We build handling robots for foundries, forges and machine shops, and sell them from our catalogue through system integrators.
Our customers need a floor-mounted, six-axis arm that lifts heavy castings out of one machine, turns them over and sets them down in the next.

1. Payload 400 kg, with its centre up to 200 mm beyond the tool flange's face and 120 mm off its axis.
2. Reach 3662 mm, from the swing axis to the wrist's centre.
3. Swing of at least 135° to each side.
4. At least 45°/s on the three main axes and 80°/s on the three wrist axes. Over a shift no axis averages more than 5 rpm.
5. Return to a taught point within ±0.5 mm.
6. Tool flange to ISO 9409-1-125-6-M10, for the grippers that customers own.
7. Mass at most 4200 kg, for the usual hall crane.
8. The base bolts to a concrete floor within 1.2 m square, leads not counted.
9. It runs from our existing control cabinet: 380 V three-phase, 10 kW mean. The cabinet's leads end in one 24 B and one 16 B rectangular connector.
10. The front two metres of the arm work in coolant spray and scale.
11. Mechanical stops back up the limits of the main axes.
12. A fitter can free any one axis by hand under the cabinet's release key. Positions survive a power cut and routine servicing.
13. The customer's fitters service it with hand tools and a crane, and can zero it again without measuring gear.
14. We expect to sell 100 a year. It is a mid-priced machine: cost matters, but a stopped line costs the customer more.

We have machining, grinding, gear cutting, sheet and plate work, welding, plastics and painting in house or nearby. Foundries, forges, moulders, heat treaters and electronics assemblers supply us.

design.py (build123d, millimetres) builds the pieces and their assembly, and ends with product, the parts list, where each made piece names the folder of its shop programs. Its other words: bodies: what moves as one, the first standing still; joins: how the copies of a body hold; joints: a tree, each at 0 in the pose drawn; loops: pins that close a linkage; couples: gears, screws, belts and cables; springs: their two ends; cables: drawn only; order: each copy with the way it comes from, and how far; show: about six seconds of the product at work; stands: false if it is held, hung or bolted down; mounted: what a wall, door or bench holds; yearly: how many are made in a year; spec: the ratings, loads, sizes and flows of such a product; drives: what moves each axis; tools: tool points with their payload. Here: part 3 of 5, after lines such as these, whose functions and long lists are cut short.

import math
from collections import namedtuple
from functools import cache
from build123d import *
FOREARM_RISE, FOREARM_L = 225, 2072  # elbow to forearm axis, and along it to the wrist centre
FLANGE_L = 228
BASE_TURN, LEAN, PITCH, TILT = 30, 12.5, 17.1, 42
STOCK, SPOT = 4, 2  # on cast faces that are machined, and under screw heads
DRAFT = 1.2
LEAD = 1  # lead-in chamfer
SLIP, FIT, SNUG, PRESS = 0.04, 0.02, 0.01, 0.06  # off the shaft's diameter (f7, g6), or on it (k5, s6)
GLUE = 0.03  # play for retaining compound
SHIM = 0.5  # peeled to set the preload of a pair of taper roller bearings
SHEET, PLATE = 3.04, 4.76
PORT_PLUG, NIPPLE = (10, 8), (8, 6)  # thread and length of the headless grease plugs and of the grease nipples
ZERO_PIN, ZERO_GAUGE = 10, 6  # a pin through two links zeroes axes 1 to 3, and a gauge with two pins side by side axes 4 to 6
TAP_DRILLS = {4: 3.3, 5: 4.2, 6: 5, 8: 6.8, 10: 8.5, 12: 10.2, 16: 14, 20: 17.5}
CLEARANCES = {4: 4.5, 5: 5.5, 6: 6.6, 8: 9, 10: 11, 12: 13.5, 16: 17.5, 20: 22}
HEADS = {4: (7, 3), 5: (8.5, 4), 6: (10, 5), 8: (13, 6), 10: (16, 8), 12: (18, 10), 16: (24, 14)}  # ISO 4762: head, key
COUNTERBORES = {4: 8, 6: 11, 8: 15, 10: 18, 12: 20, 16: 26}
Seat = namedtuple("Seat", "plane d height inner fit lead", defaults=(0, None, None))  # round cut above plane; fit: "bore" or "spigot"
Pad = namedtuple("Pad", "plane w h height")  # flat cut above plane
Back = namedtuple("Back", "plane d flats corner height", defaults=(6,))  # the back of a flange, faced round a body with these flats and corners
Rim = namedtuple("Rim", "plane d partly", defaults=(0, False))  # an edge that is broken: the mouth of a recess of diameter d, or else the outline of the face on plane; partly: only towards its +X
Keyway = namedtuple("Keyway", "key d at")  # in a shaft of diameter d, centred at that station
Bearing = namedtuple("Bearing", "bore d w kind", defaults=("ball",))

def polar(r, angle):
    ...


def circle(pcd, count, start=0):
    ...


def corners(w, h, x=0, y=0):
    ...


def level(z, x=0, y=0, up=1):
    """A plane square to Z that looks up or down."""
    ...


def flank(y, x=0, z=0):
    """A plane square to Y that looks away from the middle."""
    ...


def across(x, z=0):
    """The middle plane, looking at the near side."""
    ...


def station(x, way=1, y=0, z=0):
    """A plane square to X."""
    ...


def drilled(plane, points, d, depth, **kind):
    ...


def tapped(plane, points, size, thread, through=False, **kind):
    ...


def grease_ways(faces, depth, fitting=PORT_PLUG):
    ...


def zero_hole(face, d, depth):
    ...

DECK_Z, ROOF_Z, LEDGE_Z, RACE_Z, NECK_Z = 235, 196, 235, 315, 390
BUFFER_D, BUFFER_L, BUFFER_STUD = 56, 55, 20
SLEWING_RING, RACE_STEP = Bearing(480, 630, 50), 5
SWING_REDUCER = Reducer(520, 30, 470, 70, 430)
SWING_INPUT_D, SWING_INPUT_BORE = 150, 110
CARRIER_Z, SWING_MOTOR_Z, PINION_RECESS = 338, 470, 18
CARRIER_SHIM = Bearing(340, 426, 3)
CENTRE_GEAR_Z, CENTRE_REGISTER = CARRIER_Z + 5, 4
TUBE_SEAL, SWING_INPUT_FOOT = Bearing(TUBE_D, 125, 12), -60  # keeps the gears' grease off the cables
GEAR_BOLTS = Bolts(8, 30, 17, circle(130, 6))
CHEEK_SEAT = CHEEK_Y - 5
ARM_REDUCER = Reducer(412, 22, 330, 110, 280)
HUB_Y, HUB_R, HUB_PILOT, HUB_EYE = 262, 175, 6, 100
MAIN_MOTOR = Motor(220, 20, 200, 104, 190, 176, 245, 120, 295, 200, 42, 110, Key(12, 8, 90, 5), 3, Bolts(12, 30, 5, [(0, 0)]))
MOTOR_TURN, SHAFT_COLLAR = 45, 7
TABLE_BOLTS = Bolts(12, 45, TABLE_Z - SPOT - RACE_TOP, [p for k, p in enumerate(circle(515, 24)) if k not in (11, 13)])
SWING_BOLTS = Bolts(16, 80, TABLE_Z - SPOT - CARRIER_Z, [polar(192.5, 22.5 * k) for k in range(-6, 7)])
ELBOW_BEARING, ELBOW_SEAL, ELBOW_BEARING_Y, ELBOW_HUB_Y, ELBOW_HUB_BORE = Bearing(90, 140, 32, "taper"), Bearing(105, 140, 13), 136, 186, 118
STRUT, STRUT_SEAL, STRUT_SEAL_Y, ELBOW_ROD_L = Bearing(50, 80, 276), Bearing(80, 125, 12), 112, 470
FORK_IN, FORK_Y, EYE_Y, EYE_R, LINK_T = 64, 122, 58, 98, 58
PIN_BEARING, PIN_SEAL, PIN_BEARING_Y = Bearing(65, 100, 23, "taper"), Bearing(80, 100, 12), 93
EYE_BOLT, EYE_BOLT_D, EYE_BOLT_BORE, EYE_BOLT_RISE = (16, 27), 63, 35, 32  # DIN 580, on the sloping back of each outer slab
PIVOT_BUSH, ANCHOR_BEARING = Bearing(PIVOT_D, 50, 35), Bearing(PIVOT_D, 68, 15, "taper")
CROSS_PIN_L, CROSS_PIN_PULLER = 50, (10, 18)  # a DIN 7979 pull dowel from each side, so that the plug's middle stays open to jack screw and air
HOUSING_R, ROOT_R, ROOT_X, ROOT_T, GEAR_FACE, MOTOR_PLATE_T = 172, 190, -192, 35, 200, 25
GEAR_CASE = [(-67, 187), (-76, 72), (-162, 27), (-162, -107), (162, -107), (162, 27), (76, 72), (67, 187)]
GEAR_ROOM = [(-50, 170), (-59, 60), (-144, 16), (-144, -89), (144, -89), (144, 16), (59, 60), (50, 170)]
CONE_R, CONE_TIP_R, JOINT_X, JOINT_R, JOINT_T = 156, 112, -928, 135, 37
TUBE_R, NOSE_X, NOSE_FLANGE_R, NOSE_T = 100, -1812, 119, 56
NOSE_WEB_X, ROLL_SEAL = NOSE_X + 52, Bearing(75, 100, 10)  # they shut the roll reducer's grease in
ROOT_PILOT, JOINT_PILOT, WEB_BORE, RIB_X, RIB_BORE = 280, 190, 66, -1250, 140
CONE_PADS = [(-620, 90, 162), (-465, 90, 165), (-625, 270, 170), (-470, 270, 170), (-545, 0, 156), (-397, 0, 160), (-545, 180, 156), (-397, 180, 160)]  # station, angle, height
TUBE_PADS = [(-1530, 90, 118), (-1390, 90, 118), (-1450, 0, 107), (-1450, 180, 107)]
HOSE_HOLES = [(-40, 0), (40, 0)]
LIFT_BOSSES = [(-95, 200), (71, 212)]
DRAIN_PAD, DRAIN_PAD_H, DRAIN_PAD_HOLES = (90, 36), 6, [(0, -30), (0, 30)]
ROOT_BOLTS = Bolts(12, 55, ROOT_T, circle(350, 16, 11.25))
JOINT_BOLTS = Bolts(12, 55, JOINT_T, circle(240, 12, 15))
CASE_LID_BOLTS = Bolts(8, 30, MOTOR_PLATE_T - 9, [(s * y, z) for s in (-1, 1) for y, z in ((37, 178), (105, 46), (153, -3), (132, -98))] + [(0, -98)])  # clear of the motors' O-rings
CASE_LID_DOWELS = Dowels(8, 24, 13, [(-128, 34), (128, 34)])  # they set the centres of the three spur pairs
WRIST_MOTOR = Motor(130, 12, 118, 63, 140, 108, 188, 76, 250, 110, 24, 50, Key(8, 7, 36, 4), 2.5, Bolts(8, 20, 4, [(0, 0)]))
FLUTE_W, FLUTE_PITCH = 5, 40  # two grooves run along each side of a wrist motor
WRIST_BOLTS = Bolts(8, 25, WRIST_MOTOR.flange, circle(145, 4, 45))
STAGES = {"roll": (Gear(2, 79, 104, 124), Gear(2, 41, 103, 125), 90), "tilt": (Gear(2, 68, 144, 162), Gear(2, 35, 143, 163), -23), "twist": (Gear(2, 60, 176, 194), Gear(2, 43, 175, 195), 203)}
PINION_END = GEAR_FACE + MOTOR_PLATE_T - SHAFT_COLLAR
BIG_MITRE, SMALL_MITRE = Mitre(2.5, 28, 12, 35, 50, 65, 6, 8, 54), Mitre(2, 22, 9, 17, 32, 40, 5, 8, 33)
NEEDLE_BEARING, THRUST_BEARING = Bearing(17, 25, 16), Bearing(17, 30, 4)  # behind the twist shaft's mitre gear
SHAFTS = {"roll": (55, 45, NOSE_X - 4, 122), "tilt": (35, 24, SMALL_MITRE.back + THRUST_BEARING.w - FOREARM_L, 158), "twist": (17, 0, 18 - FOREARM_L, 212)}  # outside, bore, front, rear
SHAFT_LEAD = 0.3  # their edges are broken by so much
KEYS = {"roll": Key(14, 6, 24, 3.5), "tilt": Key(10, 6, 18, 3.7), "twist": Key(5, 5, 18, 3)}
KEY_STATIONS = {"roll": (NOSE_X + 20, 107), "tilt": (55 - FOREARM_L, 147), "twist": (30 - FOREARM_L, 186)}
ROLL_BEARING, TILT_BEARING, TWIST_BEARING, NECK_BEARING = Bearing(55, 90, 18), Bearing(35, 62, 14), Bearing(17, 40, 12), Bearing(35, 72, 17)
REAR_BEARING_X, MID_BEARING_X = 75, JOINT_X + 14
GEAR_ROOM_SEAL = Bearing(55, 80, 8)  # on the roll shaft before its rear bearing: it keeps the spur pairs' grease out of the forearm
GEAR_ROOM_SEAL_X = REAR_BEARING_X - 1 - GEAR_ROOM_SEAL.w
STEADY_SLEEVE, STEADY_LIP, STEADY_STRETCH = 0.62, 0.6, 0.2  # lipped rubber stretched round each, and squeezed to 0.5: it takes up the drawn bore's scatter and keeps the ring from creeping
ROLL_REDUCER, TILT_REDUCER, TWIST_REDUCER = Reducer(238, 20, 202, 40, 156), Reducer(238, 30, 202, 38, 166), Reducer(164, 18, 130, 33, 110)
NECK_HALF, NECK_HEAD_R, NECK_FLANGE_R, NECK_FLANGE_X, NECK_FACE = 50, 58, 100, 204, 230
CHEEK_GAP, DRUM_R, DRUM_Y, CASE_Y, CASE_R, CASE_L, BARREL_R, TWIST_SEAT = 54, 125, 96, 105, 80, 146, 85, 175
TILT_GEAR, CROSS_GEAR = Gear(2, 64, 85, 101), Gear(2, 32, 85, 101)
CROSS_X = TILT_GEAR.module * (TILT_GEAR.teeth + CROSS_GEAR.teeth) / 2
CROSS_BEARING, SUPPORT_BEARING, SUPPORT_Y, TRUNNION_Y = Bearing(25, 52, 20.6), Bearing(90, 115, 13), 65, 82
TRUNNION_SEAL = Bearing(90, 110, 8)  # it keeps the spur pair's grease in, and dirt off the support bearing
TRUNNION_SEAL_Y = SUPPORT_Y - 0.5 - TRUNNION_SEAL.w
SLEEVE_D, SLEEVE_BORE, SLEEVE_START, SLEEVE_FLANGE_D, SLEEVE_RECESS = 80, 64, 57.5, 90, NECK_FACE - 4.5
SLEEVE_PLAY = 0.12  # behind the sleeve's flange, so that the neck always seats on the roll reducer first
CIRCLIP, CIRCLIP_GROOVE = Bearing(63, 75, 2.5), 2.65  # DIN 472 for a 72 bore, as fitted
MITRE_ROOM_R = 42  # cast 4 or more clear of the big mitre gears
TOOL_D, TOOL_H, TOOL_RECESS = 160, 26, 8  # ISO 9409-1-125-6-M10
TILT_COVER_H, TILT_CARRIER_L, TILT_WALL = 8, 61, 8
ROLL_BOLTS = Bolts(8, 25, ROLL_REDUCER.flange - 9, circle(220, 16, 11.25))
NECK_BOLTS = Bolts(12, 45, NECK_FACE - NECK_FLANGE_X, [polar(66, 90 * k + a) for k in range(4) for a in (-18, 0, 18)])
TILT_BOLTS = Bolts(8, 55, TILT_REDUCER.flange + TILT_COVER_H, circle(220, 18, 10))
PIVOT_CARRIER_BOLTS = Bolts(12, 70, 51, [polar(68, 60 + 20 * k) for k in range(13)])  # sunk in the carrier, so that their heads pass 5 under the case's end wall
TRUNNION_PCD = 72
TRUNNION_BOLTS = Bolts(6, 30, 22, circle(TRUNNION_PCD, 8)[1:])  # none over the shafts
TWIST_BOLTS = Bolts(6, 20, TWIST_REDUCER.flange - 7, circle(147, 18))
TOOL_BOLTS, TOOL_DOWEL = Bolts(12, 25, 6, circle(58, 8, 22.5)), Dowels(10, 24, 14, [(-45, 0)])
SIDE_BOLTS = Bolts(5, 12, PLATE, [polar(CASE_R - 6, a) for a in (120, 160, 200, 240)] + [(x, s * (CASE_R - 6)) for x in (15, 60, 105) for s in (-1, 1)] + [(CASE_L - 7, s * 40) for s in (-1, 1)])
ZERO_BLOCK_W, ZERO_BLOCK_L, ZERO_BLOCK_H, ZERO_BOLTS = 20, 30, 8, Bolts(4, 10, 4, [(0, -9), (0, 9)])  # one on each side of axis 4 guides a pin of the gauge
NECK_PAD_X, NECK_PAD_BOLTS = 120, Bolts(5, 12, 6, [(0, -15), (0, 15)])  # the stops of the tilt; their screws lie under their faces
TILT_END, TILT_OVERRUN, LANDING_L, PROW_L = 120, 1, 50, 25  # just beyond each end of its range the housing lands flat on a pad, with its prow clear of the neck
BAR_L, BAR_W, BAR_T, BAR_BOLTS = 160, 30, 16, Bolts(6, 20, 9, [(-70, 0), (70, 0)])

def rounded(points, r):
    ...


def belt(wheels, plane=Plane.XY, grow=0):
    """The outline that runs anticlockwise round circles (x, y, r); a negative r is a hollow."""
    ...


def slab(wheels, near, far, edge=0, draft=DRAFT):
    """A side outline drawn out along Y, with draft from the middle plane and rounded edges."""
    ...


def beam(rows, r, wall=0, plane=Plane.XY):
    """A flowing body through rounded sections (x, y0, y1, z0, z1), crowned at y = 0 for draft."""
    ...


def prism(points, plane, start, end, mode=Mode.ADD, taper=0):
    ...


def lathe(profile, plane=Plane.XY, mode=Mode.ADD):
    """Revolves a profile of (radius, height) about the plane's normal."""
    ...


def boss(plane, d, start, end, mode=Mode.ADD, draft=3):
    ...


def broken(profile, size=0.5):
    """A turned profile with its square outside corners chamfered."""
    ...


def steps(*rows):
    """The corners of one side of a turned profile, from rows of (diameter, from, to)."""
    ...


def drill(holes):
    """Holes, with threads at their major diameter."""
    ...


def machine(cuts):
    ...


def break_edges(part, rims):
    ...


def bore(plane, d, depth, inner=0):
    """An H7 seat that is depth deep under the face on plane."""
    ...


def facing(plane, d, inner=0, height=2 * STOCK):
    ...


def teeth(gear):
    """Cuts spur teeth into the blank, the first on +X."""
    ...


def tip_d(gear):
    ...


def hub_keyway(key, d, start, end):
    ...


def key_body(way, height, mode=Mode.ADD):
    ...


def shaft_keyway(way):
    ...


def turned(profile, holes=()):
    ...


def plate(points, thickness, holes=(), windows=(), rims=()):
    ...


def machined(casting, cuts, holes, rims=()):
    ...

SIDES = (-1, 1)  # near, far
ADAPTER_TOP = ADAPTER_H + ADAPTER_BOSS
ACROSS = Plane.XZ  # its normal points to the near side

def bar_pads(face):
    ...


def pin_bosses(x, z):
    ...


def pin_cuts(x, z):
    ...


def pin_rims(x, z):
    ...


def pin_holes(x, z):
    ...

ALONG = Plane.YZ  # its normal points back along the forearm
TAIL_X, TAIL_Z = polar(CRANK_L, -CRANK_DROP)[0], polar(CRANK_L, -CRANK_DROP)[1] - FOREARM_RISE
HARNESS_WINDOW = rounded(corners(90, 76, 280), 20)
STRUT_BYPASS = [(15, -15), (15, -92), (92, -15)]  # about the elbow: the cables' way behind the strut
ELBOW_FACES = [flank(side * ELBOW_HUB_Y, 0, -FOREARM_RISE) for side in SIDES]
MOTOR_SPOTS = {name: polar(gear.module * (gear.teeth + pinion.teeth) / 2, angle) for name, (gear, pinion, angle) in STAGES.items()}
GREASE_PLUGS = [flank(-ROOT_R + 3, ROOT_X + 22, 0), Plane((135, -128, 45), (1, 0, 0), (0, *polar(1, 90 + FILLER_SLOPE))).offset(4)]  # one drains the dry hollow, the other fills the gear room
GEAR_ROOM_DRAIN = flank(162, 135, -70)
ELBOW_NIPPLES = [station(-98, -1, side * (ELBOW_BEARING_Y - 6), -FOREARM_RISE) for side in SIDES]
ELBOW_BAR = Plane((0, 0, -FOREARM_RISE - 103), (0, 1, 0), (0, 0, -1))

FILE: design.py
@cache
def elbow_casting():
    with BuildPart() as fork:
        add(slab([(360, -250, 22), (TAIL_X, TAIL_Z, 100), (497, -172, 58), (360, -136, 22)], FORK_Y - 2, FORK_Y - 2, 6))
        prism([(345, -80), (392, -FORK_Y), (700, -FORK_Y), (700, FORK_Y), (392, FORK_Y), (345, 80)], Plane.XY, -400, 0, Mode.INTERSECT)
    with BuildPart() as part:
        lathe([(0, ROOT_X - STOCK), (ROOT_R, ROOT_X - STOCK), (ROOT_R, ROOT_X + 45, 5), (HOUSING_R, ROOT_X + 47, 8), (HOUSING_R, 92, 22), (0, 98)], ALONG)
        prism(rounded([*GEAR_CASE[:4], (-80, -107), (-70, -130), (70, -130), (80, -107), *GEAR_CASE[4:]], 8), ALONG, 70, GEAR_FACE + STOCK)
        add([slab([(20, -240, 28), (375, -240, 28), (375, -142, 28), (20, -142, 28)], 85, 85, 14), fork.part])
        lathe([(0, -ELBOW_HUB_Y - STOCK), (96, -ELBOW_HUB_Y - STOCK), (101, 0), (96, ELBOW_HUB_Y + STOCK), (0, ELBOW_HUB_Y + STOCK)], across(0, -FOREARM_RISE))
        for x, z in LIFT_BOSSES:
            boss(level(0, x), 38, HOUSING_R - 15, z)
        add(slab([(LIFT_BOSSES[0][0], HOUSING_R, 12), (LIFT_BOSSES[1][0], HOUSING_R, 12)], 12, 12, 4, 5))
        boss(GREASE_PLUGS[1], 30, -12, SPOT)
        with BuildSketch(GREASE_PLUGS[0].offset(-4)) as oval:
            SlotOverall(*DRAIN_PAD, rotation=90)
        extrude(oval.sketch, 4 + DRAIN_PAD_H, taper=5)
        bar_pads(ELBOW_BAR)
        # hollows
        seats = steps((WEB_BORE, 58, GEAR_ROOM_SEAL_X + STOCK), (GEAR_ROOM_SEAL.d - 2 * STOCK, GEAR_ROOM_SEAL_X + STOCK, REAR_BEARING_X + STOCK), (ROLL_BEARING.d - 2 * STOCK, REAR_BEARING_X + STOCK, 96))
        lathe([(0, ROOT_X - 9), (ROOT_PILOT / 2 - STOCK, ROOT_X - 9), (ROOT_PILOT / 2 - STOCK, ROOT_X + 25), (146, ROOT_X + 40), (146, -70), (132, -50), (132, 58, 15), *seats, (0, 96)], ALONG, Mode.SUBTRACT)
        prism(rounded(GEAR_ROOM, 14), ALONG, 95, GEAR_FACE + 9, Mode.SUBTRACT)
        raw, seat = ELBOW_BEARING.d / 2 - STOCK, ELBOW_BEARING_Y + STOCK
        lathe([(0, -200), (raw, -200), (raw, -seat), (ELBOW_HUB_BORE / 2, -seat), (ELBOW_HUB_BORE / 2, seat), (raw, seat), (raw, 200), (0, 200)], across(0, -FOREARM_RISE), Mode.SUBTRACT)
        prism([(20, -180), (45, -160, 10), (85, -160, 10), (105, -136, 10), (420, -136), (420, -246), (20, -246)], ACROSS, -62, 62, Mode.SUBTRACT)
        prism([(330, -400), (700, -400), (700, -50), (400, -50), (400, -215), (330, -275)], ACROSS, -FORK_IN, FORK_IN, Mode.SUBTRACT)
        prism(HARNESS_WINDOW, Plane.XY, -140, -100, Mode.SUBTRACT)  # cable ways
        prism(rounded(corners(70, 100), 25), Plane.XY, -FOREARM_RISE - 110, -FOREARM_RISE, Mode.SUBTRACT)
        prism(STRUT_BYPASS, across(0, -FOREARM_RISE), -44, 44, Mode.SUBTRACT)
        pin_bosses(TAIL_X, TAIL_Z)
    return part.part


WEB_CUTS = [bore(station(95), ROLL_BEARING.d - FIT, 95 - REAR_BEARING_X), bore(station(REAR_BEARING_X), GEAR_ROOM_SEAL.d, REAR_BEARING_X - GEAR_ROOM_SEAL_X)]
ELBOW_CUTS = [facing(station(ROOT_X, -1), 2 * ROOT_R + 10, 250), bore(station(ROOT_X, -1), ROOT_PILOT, 14, 230),
              Pad(station(GEAR_FACE, z=43), 344, 304, 6), *WEB_CUTS,
              *(cut for face in ELBOW_FACES for cut in (facing(face, 200, 110, 6), bore(face, ELBOW_BEARING.d, ELBOW_HUB_Y - ELBOW_BEARING_Y),
                                                         bore(face.offset(ELBOW_BEARING_Y - ELBOW_HUB_Y), STRUT_SEAL.d, ELBOW_BEARING_Y - STRUT_SEAL_Y))), *pin_cuts(TAIL_X, TAIL_Z)]
FILLER_SEAT = facing(GREASE_PLUGS[1], 36, height=SPOT + 1)
ELBOW_RIMS = [Rim(face) for face in (station(ROOT_X, -1), *ELBOW_FACES, GREASE_PLUGS[1])]

ELBOW_HOLES = [*ROOT_BOLTS.tap(station(ROOT_X, -1)), *CASE_LID_BOLTS.tap(station(GEAR_FACE)), *pin_holes(TAIL_X, TAIL_Z), *(h for x, z in LIFT_BOSSES for h in tapped(level(z, x), [(0, 0)], 16, 24)),
               *drilled(GREASE_PLUGS[0].offset(DRAIN_PAD_H), [(0, 0)], 20, DRAIN_PAD_H, flat=True), *drilled(GREASE_PLUGS[0], [(0, 0)], TAP_DRILLS[12], 62, tap=12, thread=16), *tapped(GREASE_PLUGS[1], [(0, 0)], 12, 26, True),
               *tapped(GREASE_PLUGS[0].offset(DRAIN_PAD_H), DRAIN_PAD_HOLES, 5, 8), *grease_ways([GEAR_ROOM_DRAIN], 19), *grease_ways(ELBOW_NIPPLES, 37, NIPPLE), *BAR_BOLTS.tap(ELBOW_BAR), *CASE_LID_DOWELS.tight(station(GEAR_FACE))]


def make_elbow_housing():
    return machined(elbow_casting(), [*ELBOW_CUTS, FILLER_SEAT], ELBOW_HOLES, ELBOW_RIMS + pin_rims(TAIL_X, TAIL_Z))


def hose_face(x, angle, height):
    y, z = polar(1, angle)
    return Plane((x, y * height, z * height), (0, -z, y), (0, y, z))


def hose_pads(pads, floor):
    for pad in pads:
        with BuildSketch(hose_face(*pad[:2], floor)) as foot:
            SlotOverall(114, 34)
        extrude(foot.sketch, pad[2] - floor, taper=4)


def flange_back(neck, rim, face):
    """As cast: a land for the screw heads, whose sloping sides leave no square edge once it is faced."""
    return [(neck, face + LEAD, 5), (neck + 8, face + LEAD), (neck + 8 + LEAD + SPOT, face - SPOT), (rim - LEAD - SPOT, face - SPOT), (rim, face + LEAD)]


def hose_holes(pads):
    return [h for pad in pads for h in tapped(hose_face(*pad), HOSE_HOLES, 6, 9)]


@cache
def cone_casting():
    root, joint = ROOT_X - ROOT_T - SPOT, JOINT_X + JOINT_T
    with BuildPart() as part:
        lathe([(0, JOINT_X - STOCK), (JOINT_R, JOINT_X - STOCK), (JOINT_R, joint, 4), (CONE_TIP_R, joint + 2, 8), *flange_back(CONE_R, ROOT_R, ROOT_X - ROOT_T), (ROOT_R, ROOT_X + STOCK),
               (ROOT_PILOT / 2 + STOCK, ROOT_X + STOCK), (ROOT_PILOT / 2 + STOCK, ROOT_X + 10 + STOCK), (0, ROOT_X + 10 + STOCK)], ALONG)
        hose_pads(CONE_PADS, 105)
        lathe([(0, JOINT_X - 9), (JOINT_PILOT / 2 - STOCK, JOINT_X - 9), (JOINT_PILOT / 2 - STOCK, JOINT_X + 8), (40, JOINT_X + 8), (40, JOINT_X + 40), (WEB_BORE / 2, JOINT_X + 40), (WEB_BORE / 2, JOINT_X + 50), (CONE_TIP_R - 15, JOINT_X + 40, 12),
               (CONE_R - 18, root - 40, 30), (122, root, 30), (122, ROOT_X + 20), (0, ROOT_X + 20)], ALONG, Mode.SUBTRACT)
    return part.part


CONE_CUTS = [facing(station(ROOT_X + 10), 300, 230, 6), Seat(station(ROOT_X), 2 * ROOT_R + 10, 10.5, ROOT_PILOT - SLIP, "spigot", 10),
             facing(station(JOINT_X, -1), 2 * JOINT_R + 10, 160), bore(station(JOINT_X, -1), JOINT_PILOT, 12), bore(station(JOINT_X + 12, -1), ROLL_BEARING.d - FIT, ROLL_BEARING.w + 2),
             Back(station(ROOT_X - ROOT_T, -1), 2 * ROOT_R + 10, 2 * CONE_R + 16, CONE_R + 8)]
CONE_RIMS = [Rim(station(ROOT_X)), Rim(station(JOINT_X, -1))]
CONE_HOLES = [*ROOT_BOLTS.clear(station(ROOT_X), ROOT_T), *JOINT_BOLTS.tap(station(JOINT_X, -1)), *hose_holes(CONE_PADS)]


def make_forearm_cone():
    return machined(cone_casting(), CONE_CUTS, CONE_HOLES, CONE_RIMS)


NOSE_ZERO = flank(-NOSE_FLANGE_R - 1, NOSE_X + 14)


def zero_pad(face):
    prism(rounded(corners(ZERO_BLOCK_W + 4, ZERO_BLOCK_L + 4), 3), face, -6, 0)


def zero_block_holes(face):
    return zero_hole(face, ZERO_GAUGE, 8) + ZERO_BOLTS.tap(face)


@cache
def tube_casting():
    joint, seat, inside = JOINT_X - JOINT_T - SPOT, ROLL_REDUCER.body_d / 2 - STOCK, TUBE_R - 13
    floor, eye = NOSE_X + ROLL_REDUCER.body + 2 - STOCK, ROLL_SEAL.d / 2 - STOCK
    with BuildPart() as part:
        lathe([(0, NOSE_X - STOCK), (NOSE_FLANGE_R, NOSE_X - STOCK), (NOSE_FLANGE_R, NOSE_X + NOSE_T, 3), (TUBE_R, NOSE_X + NOSE_T + 2, 6), *flange_back(TUBE_R, JOINT_R, JOINT_X - JOINT_T), (JOINT_R, JOINT_X + STOCK),
               (JOINT_PILOT / 2 + STOCK, JOINT_X + STOCK), (JOINT_PILOT / 2 + STOCK, JOINT_X + 8 + STOCK), (0, JOINT_X + 8 + STOCK)], ALONG)
        hose_pads(TUBE_PADS, 80)
        zero_pad(NOSE_ZERO)
        lathe([(0, NOSE_X - 9), (seat, NOSE_X - 9), (seat, floor), (inside, floor), (inside, NOSE_WEB_X, 4), (eye, NOSE_WEB_X), (eye, NOSE_WEB_X + 15), (inside, NOSE_WEB_X + 15, 6),
               (inside, RIB_X - 12, 5), (RIB_BORE / 2, RIB_X - 6), (RIB_BORE / 2, RIB_X + 6), (inside, RIB_X + 12, 5),
               (inside, joint - 30), (80, joint), (80, JOINT_X + 20), (0, JOINT_X + 20)], ALONG, Mode.SUBTRACT)
    return part.part


TUBE_CUTS = [facing(station(JOINT_X + 8), 210, 140, 6), Seat(station(JOINT_X), 2 * JOINT_R + 10, 8.5, JOINT_PILOT - SLIP, "spigot", 8),
             facing(station(NOSE_X, -1), 2 * NOSE_FLANGE_R + 10, 160), bore(station(NOSE_X, -1), ROLL_REDUCER.body_d, ROLL_REDUCER.body + 2, 150),
             bore(station(NOSE_WEB_X, -1), ROLL_SEAL.d, ROLL_SEAL.w + 1), Back(station(JOINT_X - JOINT_T, -1), 2 * JOINT_R + 10, 2 * TUBE_R + 16, TUBE_R + 8)]
ROLL_PORTS = [flank(side * NOSE_FLANGE_R, NOSE_WEB_X - 7) for side in SIDES]  # grease goes in and out behind the reducer
TUBE_RIMS = [Rim(station(JOINT_X)), Rim(station(NOSE_X, -1))]
TUBE_HOLES = [*JOINT_BOLTS.clear(station(JOINT_X), JOINT_T), *ROLL_BOLTS.tap(station(NOSE_X, -1)), *hose_holes(TUBE_PADS), *grease_ways(ROLL_PORTS, 34), *zero_block_holes(NOSE_ZERO)]


def make_forearm_tube():
    return machined(tube_casting(), TUBE_CUTS, TUBE_HOLES, TUBE_RIMS)


MOTOR_PLATE, MOTOR_PLATE_SOLE = rounded(GEAR_CASE, 8), Plane.XY.rotated((0, 180, 0))
MOTOR_PLATE_CUTS = [*(bore(level(0, *spot, -1), WRIST_MOTOR.pilot, MOTOR_PLATE_T + 0.5) for spot in MOTOR_SPOTS.values()), Seat(level(TWIST_BEARING.w + 2, up=-1), 29, TWIST_BEARING.w + 3), bore(level(0, up=-1), TWIST_BEARING.d - FIT, TWIST_BEARING.w),
                    CASE_LID_DOWELS.slot(MOTOR_PLATE_SOLE)]
MOTOR_PLATE_HOLES = CASE_LID_BOLTS.clear(level(MOTOR_PLATE_T), MOTOR_PLATE_T, 9) + CASE_LID_DOWELS.slip(MOTOR_PLATE_SOLE)[:1] + [h for spot in MOTOR_SPOTS.values() for h in WRIST_BOLTS.tap(level(MOTOR_PLATE_T, *spot))]
MOTOR_PLATE_RIMS = [Rim(level(MOTOR_PLATE_T))]


def make_motor_plate():
    with BuildPart() as part:
        prism(MOTOR_PLATE, Plane.XY, 0, MOTOR_PLATE_T)
        machine(MOTOR_PLATE_CUTS)
        drill(MOTOR_PLATE_HOLES)
        break_edges(part, MOTOR_PLATE_RIMS)
    return part.part


PINION_SOCKET = GEAR_FACE + MOTOR_PLATE_T - WRIST_MOTOR.shaft


def pinion_profile(name):
    gear, d = STAGES[name][1], WRIST_MOTOR.shaft_d
    inside = [(d, PINION_END, PINION_SOCKET), (32, PINION_SOCKET, gear.start)] if gear.start < PINION_SOCKET else [(d, PINION_END, gear.start)]
    return broken(steps((tip_d(gear), gear.start, gear.end), (44, gear.end, PINION_END), *inside))


def make_pinion(name):
    with BuildPart() as part:
        lathe(pinion_profile(name))
        teeth(STAGES[name][1])
        hub_keyway(WRIST_MOTOR.key, WRIST_MOTOR.shaft_d, PINION_SOCKET, PINION_END)
    return part.part


# Each shaft gear: its hub's diameter, its two ends, and the bearing of the next shaft that it houses
GEAR_HUBS = {"roll": (68, REAR_BEARING_X + ROLL_BEARING.w, 138, TILT_BEARING), "tilt": (46, 138, 172, TWIST_BEARING), "twist": (25, 172, GEAR_FACE, None)}


def wheel_bores(name):
    """The roll wheel is shrunk on its shaft; the other two slide on."""
    d, (_, start, end, nested) = SHAFTS[name][0] - PRESS * (name == "roll"), GEAR_HUBS[name]
    return [(nested.d - FIT, end, end - nested.w), (d, end - nested.w, start)] if nested else [(d, end, start)]


def shaft_gear_profile(name):
    gear, (hub, start, end, nested) = STAGES[name][0], GEAR_HUBS[name]
    return broken(steps((hub, start, gear.start), (tip_d(gear), gear.start, gear.end), (nested.d + 20 if nested else hub, gear.end, end), *wheel_bores(name)))


def make_shaft_gear(name):
    with BuildPart() as part:
        lathe(shaft_gear_profile(name))
        teeth(STAGES[name][0])
        hub_keyway(KEYS[name], SHAFTS[name][0], *GEAR_HUBS[name][1:3])
    return part.part


def shaft_keyways(name):
    return [Keyway(KEYS[name], SHAFTS[name][0], at) for at in KEY_STATIONS[name]]


def shaft_seats(name):
    """g6, so that each shaft slides through its bearings; only the neck's bearing is pressed on, over the short front end."""
    d, _, front, rear = SHAFTS[name]
    start = BIG_MITRE.back - FOREARM_L
    return [(d - FIT, front, start), (d + SNUG, start, start + NECK_BEARING.w), (d - FIT, start + NECK_BEARING.w, rear)] if name == "tilt" else [(d - FIT, front, rear)]


NEEDLE_SEAT = (NEEDLE_BEARING.d - FIT, SHAFTS["tilt"][2] + NEEDLE_BEARING.w, SHAFTS["tilt"][2])


def make_shaft(name):
    _, inside, front, rear = SHAFTS[name]
    bores = [(inside, rear, NEEDLE_SEAT[1]), NEEDLE_SEAT] if name == "tilt" else [(inside, rear, front)]
    with BuildPart() as part:
        lathe(broken(steps(*shaft_seats(name), *bores), SHAFT_LEAD))
        for way in shaft_keyways(name):
            shaft_keyway(way)
    return part.part


# ================================================================ wrist
NECK_DISC_R, NECK_DISC_T, NECK_PAD_Z = 84, 20, NECK_HALF + 3
NECK_PAD_FACES = [level(s * NECK_PAD_Z, NECK_PAD_X, up=s) for s in SIDES]
NECK_ZERO = flank(-NECK_FLANGE_R - 1, NECK_FACE - 8)


@cache
def neck_casting():
    with BuildPart() as part:
        add(beam([(x, -NECK_HALF, NECK_HALF, -half, half) for x, half in ((0, NECK_HALF), (70, NECK_HALF), (140, NECK_HALF), (210, NECK_HALF + 2))], 14, plane=Plane.XY.rotated((90, 0, 0))))
        lathe([(0, -NECK_HALF - STOCK), (NECK_DISC_R, -NECK_HALF - STOCK), (NECK_DISC_R, NECK_DISC_T - NECK_HALF, 3), (NECK_HEAD_R, NECK_DISC_T + 1 - NECK_HALF, 3), (NECK_HEAD_R, NECK_HALF + STOCK), (0, NECK_HALF + STOCK)], ACROSS)
        lathe([(0, NECK_FLANGE_X - SPOT), (NECK_FLANGE_R, NECK_FLANGE_X - SPOT, 8), (NECK_FLANGE_R, NECK_FACE + 5 + STOCK), (0, NECK_FACE + 5 + STOCK)], ALONG)
        for face in NECK_PAD_FACES:
            prism(rounded(corners(32, 48), 4), face, -8, 0)
        zero_pad(NECK_ZERO)
        # gear room
        raw = SLEEVE_D / 2 - STOCK
        lathe([(0, 0), (raw, 0), (MITRE_ROOM_R, 26), (MITRE_ROOM_R, SLEEVE_START), (raw, SLEEVE_START + 6), (raw, NECK_FACE + 20), (0, NECK_FACE + 20)], ALONG, Mode.SUBTRACT)
        lathe([(0, -60), (raw, -60), (raw, -40), (MITRE_ROOM_R, -34), (MITRE_ROOM_R, 7, 10), (24, 26), (24, 60), (0, 60)], ACROSS, Mode.SUBTRACT)
    return part.part


NECK_BEARING_X = BIG_MITRE.back
NECK_CUTS = [facing(station(NECK_FACE + 5), 2 * NECK_FLANGE_R + 10, 60), bore(station(NECK_FACE + 5), ROLL_REDUCER.carrier_d, 5, 60),
             facing(station(SLEEVE_RECESS), SLEEVE_FLANGE_D + 1, 60, 5), bore(station(SLEEVE_RECESS), SLEEVE_D, SLEEVE_RECESS - SLEEVE_START + 1),
             facing(flank(NECK_HALF), 2 * NECK_DISC_R + 10, 50, 6), bore(flank(NECK_HALF), 80, 18), facing(flank(-NECK_HALF), 2 * NECK_HEAD_R + 10, 30, 6), bore(flank(-NECK_HALF), 56, 26),
             Back(station(NECK_FLANGE_X, -1), 2 * NECK_FLANGE_R + 10, 2 * NECK_HALF + 6, 14)]
NECK_PORTS = [level(side * NECK_HEAD_R, up=side) for side in SIDES]  # grease goes in and out at the mitre gears
NECK_HOLES = [*NECK_BOLTS.clear(station(NECK_FACE), NECK_BOLTS.grip), *PIVOT_CARRIER_BOLTS.tap(flank(NECK_HALF), NECK_DISC_T + 1), *TRUNNION_BOLTS.tap(flank(-NECK_HALF)),
              *(h for face in NECK_PAD_FACES for h in NECK_PAD_BOLTS.tap(face)), *grease_ways(NECK_PORTS, 21),
              *zero_block_holes(NECK_ZERO), *zero_hole(level(NECK_HEAD_R, 0, -38), ZERO_GAUGE, 8)]


def make_wrist_neck():
    return machined(neck_casting(), NECK_CUTS, NECK_HOLES)


SLEEVE_SHOULDER, SLEEVE_END = NECK_BEARING_X + NECK_BEARING.w, NECK_FACE - SLEEVE_PLAY
SLEEVE_PROFILE = broken(steps((SLEEVE_D - SLIP, SLEEVE_START, SLEEVE_RECESS), (SLEEVE_FLANGE_D, SLEEVE_RECESS, SLEEVE_END), (SLEEVE_BORE, SLEEVE_END, SLEEVE_SHOULDER), (NECK_BEARING.d, SLEEVE_SHOULDER, SLEEVE_START)))
SLEEVE_GROOVE = Seat(level(NECK_BEARING_X, up=-1), CIRCLIP.d, CIRCLIP_GROOVE, NECK_BEARING.d)


def make_neck_sleeve():
    """Holds the tilt mitre's bearing between a shoulder and a circlip. The neck slides over mitre and sleeve, and traps the flange against the roll reducer."""
    with BuildPart() as part:
        lathe(SLEEVE_PROFILE)
        machine([SLEEVE_GROOVE])
    return part.part


NECK_PAD_L, NECK_PAD_W, NECK_PAD_H = 44, 25, 12
NECK_PAD_HOLES = drilled(level(NECK_PAD_H), NECK_PAD_BOLTS.points, CLEARANCES[5], NECK_PAD_H) + drilled(level(NECK_PAD_H), NECK_PAD_BOLTS.points, 10, NECK_PAD_H - NECK_PAD_BOLTS.grip, flat=True)


def make_neck_pad():
    return plate(corners(NECK_PAD_W, NECK_PAD_L), NECK_PAD_H, NECK_PAD_HOLES)


ZERO_BLOCK_HOLES = zero_hole(level(ZERO_BLOCK_H), ZERO_GAUGE, ZERO_BLOCK_H) + ZERO_BOLTS.clear(level(ZERO_BLOCK_H), ZERO_BLOCK_H, ZERO_BLOCK_H - ZERO_BOLTS.grip)


def make_zero_block():
    return plate(corners(ZERO_BLOCK_W, ZERO_BLOCK_L), ZERO_BLOCK_H, ZERO_BLOCK_HOLES)


SIDE_CASE = [(0, 0, CASE_R), (CASE_L - 26, 26 - CASE_R, 26), (CASE_L - 26, CASE_R - 26, 26)]
TILT_FACE, TWIST_FACE = flank(DRUM_Y), station(TWIST_SEAT)
MITRE_POCKET_D, MITRE_POCKET_Y = 48, 10  # milled in one holding with the cross shaft's seat
# Grease goes in and out at the spur pair, the twist reducer and the tilt reducer
SPUR_PORTS, TWIST_PORTS = ([level(side * z, x, y, side) for side in SIDES] for x, y, z in ((82, 12 - CASE_Y, CASE_R + 0.5), (138, 0, BARREL_R)))
TILT_PORTS = [level(TILT_COVER_H + 4, 0, side * 75) for side in SIDES]


@cache
def wrist_casting():
    with BuildPart() as swing:  # what the neck sweeps between the cheeks
        nose = Vector((NECK_HALF + 3) / math.sin(math.radians(TILT_END)), 0)
        landing = [Vector(NECK_PAD_X + s * LANDING_L / 2, -NECK_PAD_Z - NECK_PAD_H).rotate(Axis.Z, 180 - TILT_END - TILT_OVERRUN) for s in SIDES]
        half = [*((p.X, p.Y) for p in (nose + polar(PROW_L, 180 - TILT_END), *landing)), (landing[-1].X, 200), (-200, 200)]
        prism([(nose.X, 0), *half, *((x, -z) for x, z in half[::-1])], ACROSS, -CHEEK_GAP, CHEEK_GAP)
        boss(flank(1), 2 * NECK_DISC_R + 8, 25, CHEEK_GAP - 1, draft=0)
    with BuildPart() as part:
        drum = [(0, 0, DRUM_R), (135, -150, -74), (140, -42, 26), (140, 42, 26), (135, 150, -74)]
        for wheels, inner, outer in ((SIDE_CASE, CHEEK_GAP - 20, CASE_Y + STOCK), (drum, -CHEEK_GAP, -DRUM_Y - STOCK)):
            loft([belt(wheels, ACROSS.offset(inner), abs(outer - inner) * math.tan(math.radians(DRAFT))), belt(wheels, ACROSS.offset(outer))], ruled=True)
        lathe([(0, 55), (BARREL_R, 55), (BARREL_R, TWIST_SEAT + STOCK), (0, TWIST_SEAT + STOCK)], ALONG)
        add(swing.part, mode=Mode.SUBTRACT)
        # gear rooms
        extrude(belt([(0, 0, 69), (CROSS_X, 0, 38)], ACROSS.offset(TRUNNION_Y)), 40, dir=(0, -1, 0), mode=Mode.SUBTRACT)
        boss(ACROSS, TRUNNION_SEAL.d - 2 * STOCK, CHEEK_GAP - 1, TRUNNION_Y, Mode.SUBTRACT, 0)
        boss(ACROSS, SUPPORT_BEARING.d - 2 * STOCK, SUPPORT_Y + STOCK, TRUNNION_Y + 1, Mode.SUBTRACT, 0)
        boss(across(CROSS_X), MITRE_POCKET_D - 2 * STOCK, -6, TRUNNION_Y + 1, Mode.SUBTRACT, 0)
        boss(flank(1), TILT_REDUCER.body_d - 2 * STOCK, CHEEK_GAP - 2, DRUM_Y + 9, Mode.SUBTRACT, 0)
        lathe([(0, CROSS_X + 6), (27, CROSS_X + 6), (27, 128), (TWIST_REDUCER.body_d / 2 - STOCK, 134), (TWIST_REDUCER.body_d / 2 - STOCK, TWIST_SEAT + 9), (0, TWIST_SEAT + 9)], ALONG, Mode.SUBTRACT)
    return part.part


WRIST_CUTS = [Pad(flank(-CASE_Y, (CASE_L - CASE_R) / 2), CASE_L + CASE_R + 12, 2 * CASE_R + 12, 6), bore(flank(-TRUNNION_Y), SUPPORT_BEARING.d - FIT, TRUNNION_Y - SUPPORT_Y), bore(flank(-TRUNNION_Y, CROSS_X), CROSS_BEARING.d + GLUE, TRUNNION_Y - CHEEK_GAP),
              Pad(flank(DRUM_Y, 20), 310, 2 * DRUM_R + 12, 6), bore(TILT_FACE, TILT_REDUCER.body_d, DRUM_Y - CHEEK_GAP, 130), facing(TWIST_FACE, 2 * BARREL_R + 10, 100), bore(TWIST_FACE, TWIST_REDUCER.body_d, TWIST_REDUCER.body + 3, 80),
              bore(flank(-SUPPORT_Y), TRUNNION_SEAL.d, SUPPORT_Y - TRUNNION_SEAL_Y), Seat(flank(-MITRE_POCKET_Y, CROSS_X), MITRE_POCKET_D, CHEEK_GAP + 1 - MITRE_POCKET_Y)]
WRIST_RIMS = [Rim(flank(-CASE_Y)), Rim(TILT_FACE), Rim(TWIST_FACE)]
WRIST_HOLES = [*SIDE_BOLTS.tap(flank(-CASE_Y)), *TILT_BOLTS.tap(TILT_FACE), *TWIST_BOLTS.tap(TWIST_FACE), *grease_ways(SPUR_PORTS, 38), *grease_ways(TWIST_PORTS, 26),
               *(h for face in (level(-CASE_R - 1, 0, -65, -1), level(BARREL_R, TWIST_SEAT - 10)) for h in zero_hole(face, ZERO_GAUGE, 8))]


def make_wrist_housing():
    return machined(wrist_casting(), WRIST_CUTS, WRIST_HOLES, WRIST_RIMS)


SIDE_COVER_HOLES = SIDE_BOLTS.clear(level(PLATE), PLATE)


def make_side_cover():
    with BuildPart() as part:
        extrude(belt(SIDE_CASE), PLATE, dir=(0, 0, 1))
        drill(SIDE_COVER_HOLES)
    return part.part


SUPPORT_END = SUPPORT_Y + SUPPORT_BEARING.w
TRUNNION_SEAT = (SUPPORT_BEARING.bore + SNUG, NECK_HALF, SUPPORT_END)
TRUNNION_PROFILE = broken(steps((56 - SLIP, NECK_HALF - 6, NECK_HALF), TRUNNION_SEAT, (98, SUPPORT_END, TRUNNION_Y), (CROSS_BEARING.d + GLUE, TRUNNION_Y, CHEEK_GAP), (48, CHEEK_GAP, NECK_HALF - 6)), 0.8)
TRUNNION_HOLES = TRUNNION_BOLTS.clear(level(TRUNNION_Y), TRUNNION_Y - NECK_HALF, TRUNNION_Y - NECK_HALF - TRUNNION_BOLTS.grip)


def make_trunnion():
    return turned(TRUNNION_PROFILE, TRUNNION_HOLES)


MITRE_KEYWAY = Keyway(KEYS["twist"], SMALL_MITRE.bore, 29.5)
TILT_GEAR_TURN = 180 / SMALL_MITRE.teeth
TILT_GEAR_HOLES = drilled(level(TILT_GEAR.end), circle(TRUNNION_PCD, 8, -TILT_GEAR_TURN), 14, TILT_GEAR.end - TILT_GEAR.start)  # for the trunnion's screws


STEM_SEATS = [(SMALL_MITRE.bore - FIT, 18, SMALL_MITRE.back), (CROSS_BEARING.bore + SNUG, SMALL_MITRE.back, CHEEK_GAP + CROSS_BEARING.w)]


def stem_gear_profile(gear):
    return broken([(0, STEM_SEATS[0][1]), *steps(*STEM_SEATS, (32, STEM_SEATS[1][2], gear.start), (tip_d(gear), gear.start, gear.end)), (0, gear.end)])


def make_stem_gear(gear, holes=()):
    with BuildPart() as part:
        lathe(stem_gear_profile(gear))
        teeth(gear)
        shaft_keyway(MITRE_KEYWAY)
        if holes:
            drill(holes)
    return part.part


def make_idler_gear():
    return make_stem_gear(TILT_GEAR, TILT_GEAR_HOLES)


STEM_SPACER_PROFILE = broken(steps((SMALL_MITRE.hub, 0, CHEEK_GAP - SMALL_MITRE.back), (CROSS_BEARING.bore + 0.2, CHEEK_GAP - SMALL_MITRE.back, 0)))


def make_stem_spacer():
    return turned(STEM_SPACER_PROFILE)


def make_cross_gear():
    return make_stem_gear(CROSS_GEAR)


TILT_COVER_PROFILE = broken([(0, 3), *steps((186, 3, 0), (TILT_REDUCER.flange_d, 0, TILT_COVER_H), (196, TILT_COVER_H, TILT_COVER_H + 4)), (0, TILT_COVER_H + 4)], LEAD)
TILT_COVER_HOLES = TILT_BOLTS.clear(level(TILT_COVER_H), TILT_COVER_H) + grease_ways(TILT_PORTS, TILT_COVER_H + 1)


def make_tilt_cover():
    return turned(TILT_COVER_PROFILE, TILT_COVER_HOLES)


# ISO 9409-1-125-6-M10
TOOL_PROFILE = broken([(0, 0), *steps((TWIST_REDUCER.carrier_d, 0, -6), (TOOL_D, -6, TOOL_H), (80, TOOL_H, TOOL_H - TOOL_RECESS)), (0, TOOL_H - TOOL_RECESS)], LEAD)
TOOL_HOLES = [*TOOL_BOLTS.clear(level(TOOL_H - TOOL_RECESS), TOOL_H - TOOL_RECESS, TOOL_H - TOOL_RECESS - TOOL_BOLTS.grip), *tapped(level(TOOL_H), circle(125, 6, 30), 10, 18), *drilled(level(TOOL_H), [(62.5, 0)], 10, 12, ream=True),
              *zero_hole(flank(TOOL_D / 2, 0, 2), ZERO_GAUGE, 8)]
TOOL_CUTS = [TOOL_DOWEL.slot(level(0, up=-1))]


def make_tool_flange():
    with BuildPart() as part:
        lathe(TOOL_PROFILE)
        machine(TOOL_CUTS)
        drill(TOOL_HOLES)
    return part.part


# ================================================================ bought parts
@cache
def make_screw(size, length):
    head, key = HEADS[size]
    with BuildPart() as part:
        lathe([(0, -length), (size / 2 - 0.5, -length), (size / 2, 0.5 - length), (size / 2, 0), (head / 2, 0), (head / 2, 0.9 * size), (0.44 * head, size), (0, size)])
        prism(circle(key / math.cos(math.radians(30)), 6), Plane.XY, 0.45 * size, size, Mode.SUBTRACT)
    return part.part


def screws(bolts, *places):
    return [spot * make_screw(bolts.size, bolts.length) for place in places for spot in bolts.at(place)]


def make_nut(size, flats, height):
    with BuildPart() as part:
        prism(circle(flats / math.cos(math.radians(30)), 6), Plane.XY, 0, height)
        lathe([(size / 2, 0), (flats / 2, 0), (0.6 * flats, 0.06 * flats), (0.6 * flats, height - 0.06 * flats), (flats / 2, height), (size / 2, height)], mode=Mode.INTERSECT)
    return part.part


def make_pin(d, length, holes=()):
    return turned(broken([(0, 0), *steps((d, 0, length)), (0, length)], d / 10), holes)


CROSS_PIN_HOLES = tapped(level(CROSS_PIN_L), [(0, 0)], *CROSS_PIN_PULLER)


def dowels(pins, *places):
    return [spot * make_pin(pins.d, pins.length) for place in places for spot in pins.at(place)]


def make_threaded_rod(d, length):
    return turned(broken([(0, -length), *steps((d, -length, 0)), (0, 0)]))


def make_nipple():
    d, length = NIPPLE
    with BuildPart() as part:
        lathe([(0, -length), *steps((d, -length, 5), (4.6, 5, 8)), (3.25, 9), (3.25, 10.5), (2, 12), (0, 12)])
        prism(circle(10.4, 6), Plane.XY, 1, 5)
    return part.part


def make_eye_bolt():
    d, length = EYE_BOLT
    with BuildPart() as part:
        lathe([(0, -length), *steps((d, -length, 0), (EYE_BOLT_BORE, 0, 6)), (d / 2, 12), (0, 12)])
        with Locations(across(0, EYE_BOLT_RISE)):
            Torus((EYE_BOLT_D + EYE_BOLT_BORE) / 4, (EYE_BOLT_D - EYE_BOLT_BORE) / 4)
    return part.part


def make_end_cap(size):
    return turned([(0, 0), *steps((size.d, 0, size.w), (size.d - 6, size.w, 2)), (0, 2)])


def make_grease_plug():
    with BuildPart() as part:
        lathe([(0, -12), *steps((12, -12, 0), (17, 0, 3)), (0, 3)])
        prism(circle(6.9, 6), Plane.XY, -4, 3, Mode.SUBTRACT)
    return part.part


SHIMS = {"Pin": Bearing(88, PIN_BEARING.d - 0.4, SHIM), "Elbow": Bearing(ELBOW_BEARING.bore + 0.4, 104, SHIM), "Anchor": Bearing(14, 42, SHIM)}


def make_shim(size):
    return turned(steps((size.d, 0, size.w), (size.bore, size.w, 0)))


def make_circlip(size):
    eyes = [polar(size.bore / 2, angle) for angle in (-22, 22)]
    with BuildPart() as part:
        with BuildSketch():
            Circle(size.d / 2)
            Circle(size.bore / 2, mode=Mode.SUBTRACT)
            Polygon((0, 0), polar(size.d, -18), polar(size.d, 18), align=None, mode=Mode.SUBTRACT)
            with Locations(*eyes):
                Circle(3.5)
                Circle(1.5, mode=Mode.SUBTRACT)
        extrude(amount=size.w)
    return part.part


YOKE_BUSH_HOLES = drilled(station(PIVOT_BUSH.d / 2, z=PIVOT_BUSH.w / 2), [(0, 0)], 8, PIVOT_BUSH.d - PIVOT_BUSH.bore)


def make_bush(size, holes=()):
    return turned(broken(steps((size.d, 0, size.w), (size.bore + 0.08, size.w, 0))), holes)


def make_steady_sleeve(size):
    lip = size.d - 2 * STEADY_LIP
    return turned(broken(steps((size.d + 2 * STEADY_SLEEVE, -1, size.w + 1), (lip, size.w + 1, size.w), (size.d - STEADY_STRETCH, size.w, 0), (lip, 0, -1)), 0.2))


def race(size, play=0, step=0):
    """Where a bearing's two rings part, from face to face; the rolling elements go with the inner ring."""
    r, rise, w = (size.d + size.bore) / 4 + play, min((size.d - size.bore) / 16, 4), size.w
    return {"taper": [(r - rise, 0), (r + rise, w)], "roller": [(r, 0), (r, w)], "ball": [(r, 0), *ridge(r, w / 2 - step, rise), (r, w)]}[size.kind]


def ridge(r, z, rise=4):
    return [(r, z - rise), (r + rise, z), (r, z + rise)]


def make_outer_ring(size, holes=()):
    profile = [*steps((size.d, 0, size.w)), *race(size, 0.05)[::-1]]
    return turned(broken(profile, LEAD) if size.w > 5 * LEAD else profile, holes)  # the thinnest rings have next to no chamfer


def make_inner_ring(size, holes=(), step=0):
    return turned(broken([*race(size, step=step), *steps((size.bore, size.w, 0))], LEAD), holes)

SLEWING_HOLES = TABLE_BOLTS.tap(level(SLEWING_RING.w))
SLEWING_FIT = SLEWING_RING._replace(bore=SLEWING_RING.bore + 0.1, d=SLEWING_RING.d - 0.1)  # its centring faces are F7 and f7


def make_seal(size):
    r, s, w = size.d / 2, size.bore / 2, size.w
    return turned([(r, 0), (r, w), (s + 1, w), (s + 1, 0.5 * w), (s - 0.1, 0.3 * w), (s + 1, 0.1 * w), (s + 3, 0.1 * w), (s + 3, w - 2.5), (r - 2.5, w - 2.5), (r - 2.5, 0)])


def make_o_ring(motor):
    with BuildPart() as part:
        Torus(motor.pilot / 2 + 2 + motor.cord / 2, motor.cord / 2)
    return part.part


def make_key(way):
    with BuildPart() as part:
        key_body(way._replace(at=0), way.key.h)
    return part.part


def make_buffer(length):
    return turned([(0, -BUFFER_STUD), (6, -BUFFER_STUD), (6, 0), (BUFFER_D / 2, 0), (BUFFER_D / 2, length, 6), (0, length)])


def motor_sockets(motor):
    """Power and encoder socket: the plane of each mouth."""
    if motor is MAIN_MOTOR:
        return [Plane((motor.body / 2 + 22, 0, motor.stator - 40), (0, 0, 1), (1, 0, 0)), Plane((motor.encoder_d / 2 + 14, 0, motor.length - 28), (0, 0, 1), (1, 0, 0))]
    return [level(motor.stator - 30, motor.body / 2 + 16, 18, -1), level(motor.length - 42, motor.encoder_d / 2 + 30, -18, -1)]


def plug_sizes(motor):
    """Power and encoder plug: the coupling nut's thread and its pitch, and the length."""
    return [(40, 1.5, 60), (23, 1, 50)] if motor is MAIN_MOTOR else [(23, 1, 40), (17, 1, 40)]


PLUG_THREAD = 12


def socket(motor, k):
    mouth, d = motor_sockets(motor)[k], plug_sizes(motor)[k][0]
    prism(rounded(corners(d + 8, d + 8) if motor is MAIN_MOTOR else corners(d + 27, d + 7, -10), 4), mouth, -26, 0)
    lathe(steps((d, 0, PLUG_THREAD), (d - 5, PLUG_THREAD, 0)), mouth)
    prism(corners(3, 2, d / 2 - 3), mouth, 0, PLUG_THREAD)  # polarising key


def make_plug(motor, k):
    d, _, length = plug_sizes(motor)[k]
    r = d / 2
    with BuildPart() as part:
        lathe([(0, 1), *steps((d - 5.2, 1, PLUG_THREAD), (d, PLUG_THREAD, 0), (d + 6, 0, 18)), (r, 20), (r, length - 14), (r - 3, length), (0, length)])
        prism(corners(3, 2.2, r - 3.3), Plane.XY, 0, PLUG_THREAD, Mode.SUBTRACT)
    return part.part


def make_stator(motor, bolts):
    reach = bolts.points[0][0] * math.sqrt(2)
    with BuildPart() as part:
        prism(corners(motor.square, motor.square), Plane.XY, 0, motor.flange)
        boss(Plane.XY, 2 * reach + 3 * bolts.size, 0, motor.flange, Mode.INTERSECT, 0)
        lathe(broken([(0, -5), *steps((motor.pilot - SLIP, -5, 0)), (0, 0)]))
        side = motor.corner * math.sqrt(2) - motor.body / 2
        prism(rounded([(i * u, j * v) for i, j in ((1, 1), (-1, 1), (-1, -1), (1, -1)) for u, v in [(motor.body / 2, side), (side, motor.body / 2)][::i * j]], 6), Plane.XY, motor.flange, motor.stator)
        if motor is WRIST_MOTOR:
            for x, y in corners(motor.body, FLUTE_PITCH) + corners(FLUTE_PITCH, motor.body):
                prism(corners(FLUTE_W, FLUTE_W, x, y), Plane.XY, motor.flange + 8, motor.stator, Mode.SUBTRACT)
        socket(motor, 0)
        groove = motor.pilot + 4 + motor.cord
        lathe(steps((groove + 1.3 * motor.cord, 0, 0.8 * motor.cord), (groove - 1.3 * motor.cord, 0.8 * motor.cord, 0)), mode=Mode.SUBTRACT)
        lathe([(0, -5), *steps((motor.shaft_d + 6.1, -5, 30), (0.55 * motor.body + 1, 30, motor.stator - 20), (motor.shaft_d + 0.1, motor.stator - 20, motor.stator)), (0, motor.stator)], mode=Mode.SUBTRACT)
        drill(bolts.clear(level(motor.flange), motor.flange))
    return part.part


def make_rotor(motor):
    d = motor.shaft_d
    with BuildPart() as part:
        lathe(broken([(0, -motor.shaft), *steps((d, -motor.shaft, -SHAFT_COLLAR), (d + 6, -SHAFT_COLLAR, 31), (0.55 * motor.body, 31, motor.stator - 21), (d, motor.stator - 21, motor.stator + 14), (0.7 * motor.brake_d, motor.stator + 14, motor.stator + 22),
                                                  (d, motor.stator + 22, motor.brake), (12, motor.brake, motor.brake + 20), (0.55 * motor.encoder_d, motor.brake + 20, motor.brake + 23)), (0, motor.brake + 23)]))
        key_body(Keyway(motor.key, d, 3 + motor.key.length / 2 - motor.shaft), motor.key.h)
        drill(shaft_end_holes(motor))
    return part.part


def shaft_end_holes(motor):
    return motor.end.tap(level(-motor.shaft, up=-1))


def make_end_washer(motor):
    return turned(steps((motor.shaft_d + 7, 0, motor.end.grip), (CLEARANCES[motor.end.size], motor.end.grip, 0)))


def make_brake(motor):
    start, d = motor.stator, motor.shaft_d + 2
    return turned(broken(steps((motor.brake_d, start, motor.brake), (d, motor.brake, start + 22.3), (0.7 * motor.brake_d + 4, start + 22.3, start + 13.7), (d, start + 13.7, start)), 2))


def make_encoder(motor):
    with BuildPart() as part:
        lathe([(motor.encoder_d / 2 + 6, motor.brake), (motor.encoder_d / 2 + 6, motor.brake + 8), (motor.encoder_d / 2, motor.brake + 12), (motor.encoder_d / 2, motor.length, 6), (0, motor.length), (0, motor.brake)])
        socket(motor, 1)
        boss(Plane.XY, 0.55 * motor.encoder_d + 6, motor.brake, motor.brake + 28, Mode.SUBTRACT, 0)
    return part.part


def main_bearing(size, start, end, play=2 * SLIP):
    """A reducer carrier's outside, with the rollers that hold it in its case."""
    r = (size.carrier_d - play) / 2
    return [(r, start), *ridge(r, -size.body / 2), (r, end)]


def input_bearing(d, start, end, at):
    """Where a reducer's input shaft runs in its carrier."""
    return [(d / 2, start), *ridge(d / 2, at), (d / 2, end)]


def make_case(size, bolts, sink=0, above=0):
    """A reducer's pin housing; z = 0 is the face that it is bolted down on."""
    crown = [(size.body_d, size.flange, above)] if above else []
    profile = [*steps((size.body_d - SLIP, -size.body, 0), (size.flange_d, 0, size.flange), *crown), *main_bearing(size, -size.body, above or size.flange, 0)[::-1]]
    return turned(broken(profile, LEAD), bolts.clear(level(size.flange), size.flange, sink))


def make_tilt_case():
    """Its end wall bears the input shaft, and has a way for each carrier screw; the input is turned until they line up."""
    top = TILT_REDUCER.flange
    with BuildPart() as part:
        add(make_case(TILT_REDUCER, TILT_BOLTS))
        lathe(steps((TILT_REDUCER.carrier_d + 4, top - TILT_WALL, top), (46.1, top, top - TILT_WALL)))
        drill(drilled(level(top).rotated((0, 0, 180 - TILT)), PIVOT_CARRIER_BOLTS.points, COUNTERBORES[PIVOT_CARRIER_BOLTS.size], TILT_WALL))
    return part.part


SWING_TOP = CARRIER_Z - CARRIER_SHIM.w - LEDGE_Z
SWING_CARRIER_HOLES = SWING_BOLTS.tap(level(SWING_TOP))
SWING_INPUT_TOP = CENTRE_GEAR_Z + CENTRE_REGISTER - LEDGE_Z
SWING_INPUT_HOLES = GEAR_BOLTS.tap(level(SWING_INPUT_TOP))


def make_swing_carrier():
    return turned(broken([*main_bearing(SWING_REDUCER, -65, SWING_TOP), *input_bearing(SWING_INPUT_D + SLIP, -65, SWING_TOP, 0)[::-1]], LEAD), SWING_CARRIER_HOLES)


def make_swing_input():
    foot, seat = SWING_INPUT_FOOT, SWING_INPUT_FOOT + TUBE_SEAL.w
    return turned(broken([*input_bearing(SWING_INPUT_D - SLIP, foot, SWING_INPUT_TOP, 0), *steps((SWING_INPUT_BORE, SWING_INPUT_TOP, seat), (TUBE_SEAL.d, seat, foot))]), SWING_INPUT_HOLES)


ARM_CARRIER_L = CHEEK_SEAT - HUB_Y


def make_arm_carrier(bolts):
    top = bolts.grip - ARM_CARRIER_L
    return turned(broken([*main_bearing(ARM_REDUCER, -ARM_CARRIER_L, top), *input_bearing(70.1, -ARM_CARRIER_L, top, -90)[::-1]], LEAD), bolts.clear(level(top), bolts.grip))


def make_arm_input(size):
    top, floor = (size.flange + ADAPTER_TOP - depth for depth in (30, MAIN_MOTOR.shaft + 5))
    with BuildPart() as part:
        lathe(broken([(0, -110), *input_bearing(70, -110, top, -90), *steps((MAIN_MOTOR.shaft_d + FIT, top, floor)), (0, floor)], LEAD))
        hub_keyway(MAIN_MOTOR.key, MAIN_MOTOR.shaft_d, floor, top)
    return part.part


ROLL_TOP = NOSE_X + FOREARM_L - NECK_FACE
ROLL_CARRIER_HOLES = NECK_BOLTS.tap(level(ROLL_TOP))


def make_roll_carrier():
    return turned(broken([*main_bearing(ROLL_REDUCER, 2 - ROLL_REDUCER.body, ROLL_TOP), *input_bearing(ROLL_SEAL.bore + 0.1, 2 - ROLL_REDUCER.body, ROLL_TOP, 0)[::-1]], LEAD), ROLL_CARRIER_HOLES)


def make_roll_input():
    end = NOSE_X - NOSE_WEB_X - ROLL_SEAL.w - 3
    with BuildPart() as part:
        lathe(broken([*input_bearing(ROLL_SEAL.bore, end, 20, 0), *steps((SHAFTS["roll"][1] + 2, 20, 6), (SHAFTS["roll"][0] + FIT, 6, end))], LEAD))
        hub_keyway(KEYS["roll"], SHAFTS["roll"][0], end, 6)
    return part.part


TILT_FOOT, BIG_MITRE_TURN = NECK_HALF - DRUM_Y, 180 / BIG_MITRE.teeth


def make_tilt_carrier():
    top = TILT_FOOT + TILT_CARRIER_L
    profile = [*steps((80 - SLIP, TILT_FOOT - 6, TILT_FOOT)), *main_bearing(TILT_REDUCER, TILT_FOOT, top), *steps((46.1, top, -29), (56, -29, TILT_FOOT - 6))]
    return turned(broken(profile, LEAD), PIVOT_CARRIER_BOLTS.clear(level(top), TILT_CARRIER_L, TILT_CARRIER_L - PIVOT_CARRIER_BOLTS.grip))


def make_input_shaft(mitre, key, end, tight=0):
    """The input of the tilt or twist reducer, about its mitre gear's apex."""
    d, back = mitre.bore, mitre.back
    with BuildPart() as part:
        lathe(broken([(0, back - 22), *steps((d + tight, back - 22, back), (d + 11, back, end)), (0, end)]))
        key_body(Keyway(key, d, back - 11), key.h)
    return part.part


TWIST_TOP = FLANGE_L - TOOL_H - TWIST_SEAT
TWIST_CARRIER_HOLES = TOOL_BOLTS.tap(level(TWIST_TOP))


def make_twist_carrier():
    return turned(broken([(0, 5), *steps((SMALL_MITRE.bore + 11.1, 5, 2 - TWIST_REDUCER.body)), *main_bearing(TWIST_REDUCER, 2 - TWIST_REDUCER.body, TWIST_TOP), (0, TWIST_TOP)], LEAD),
                  TWIST_CARRIER_HOLES + TOOL_DOWEL.tight(level(TWIST_TOP)))
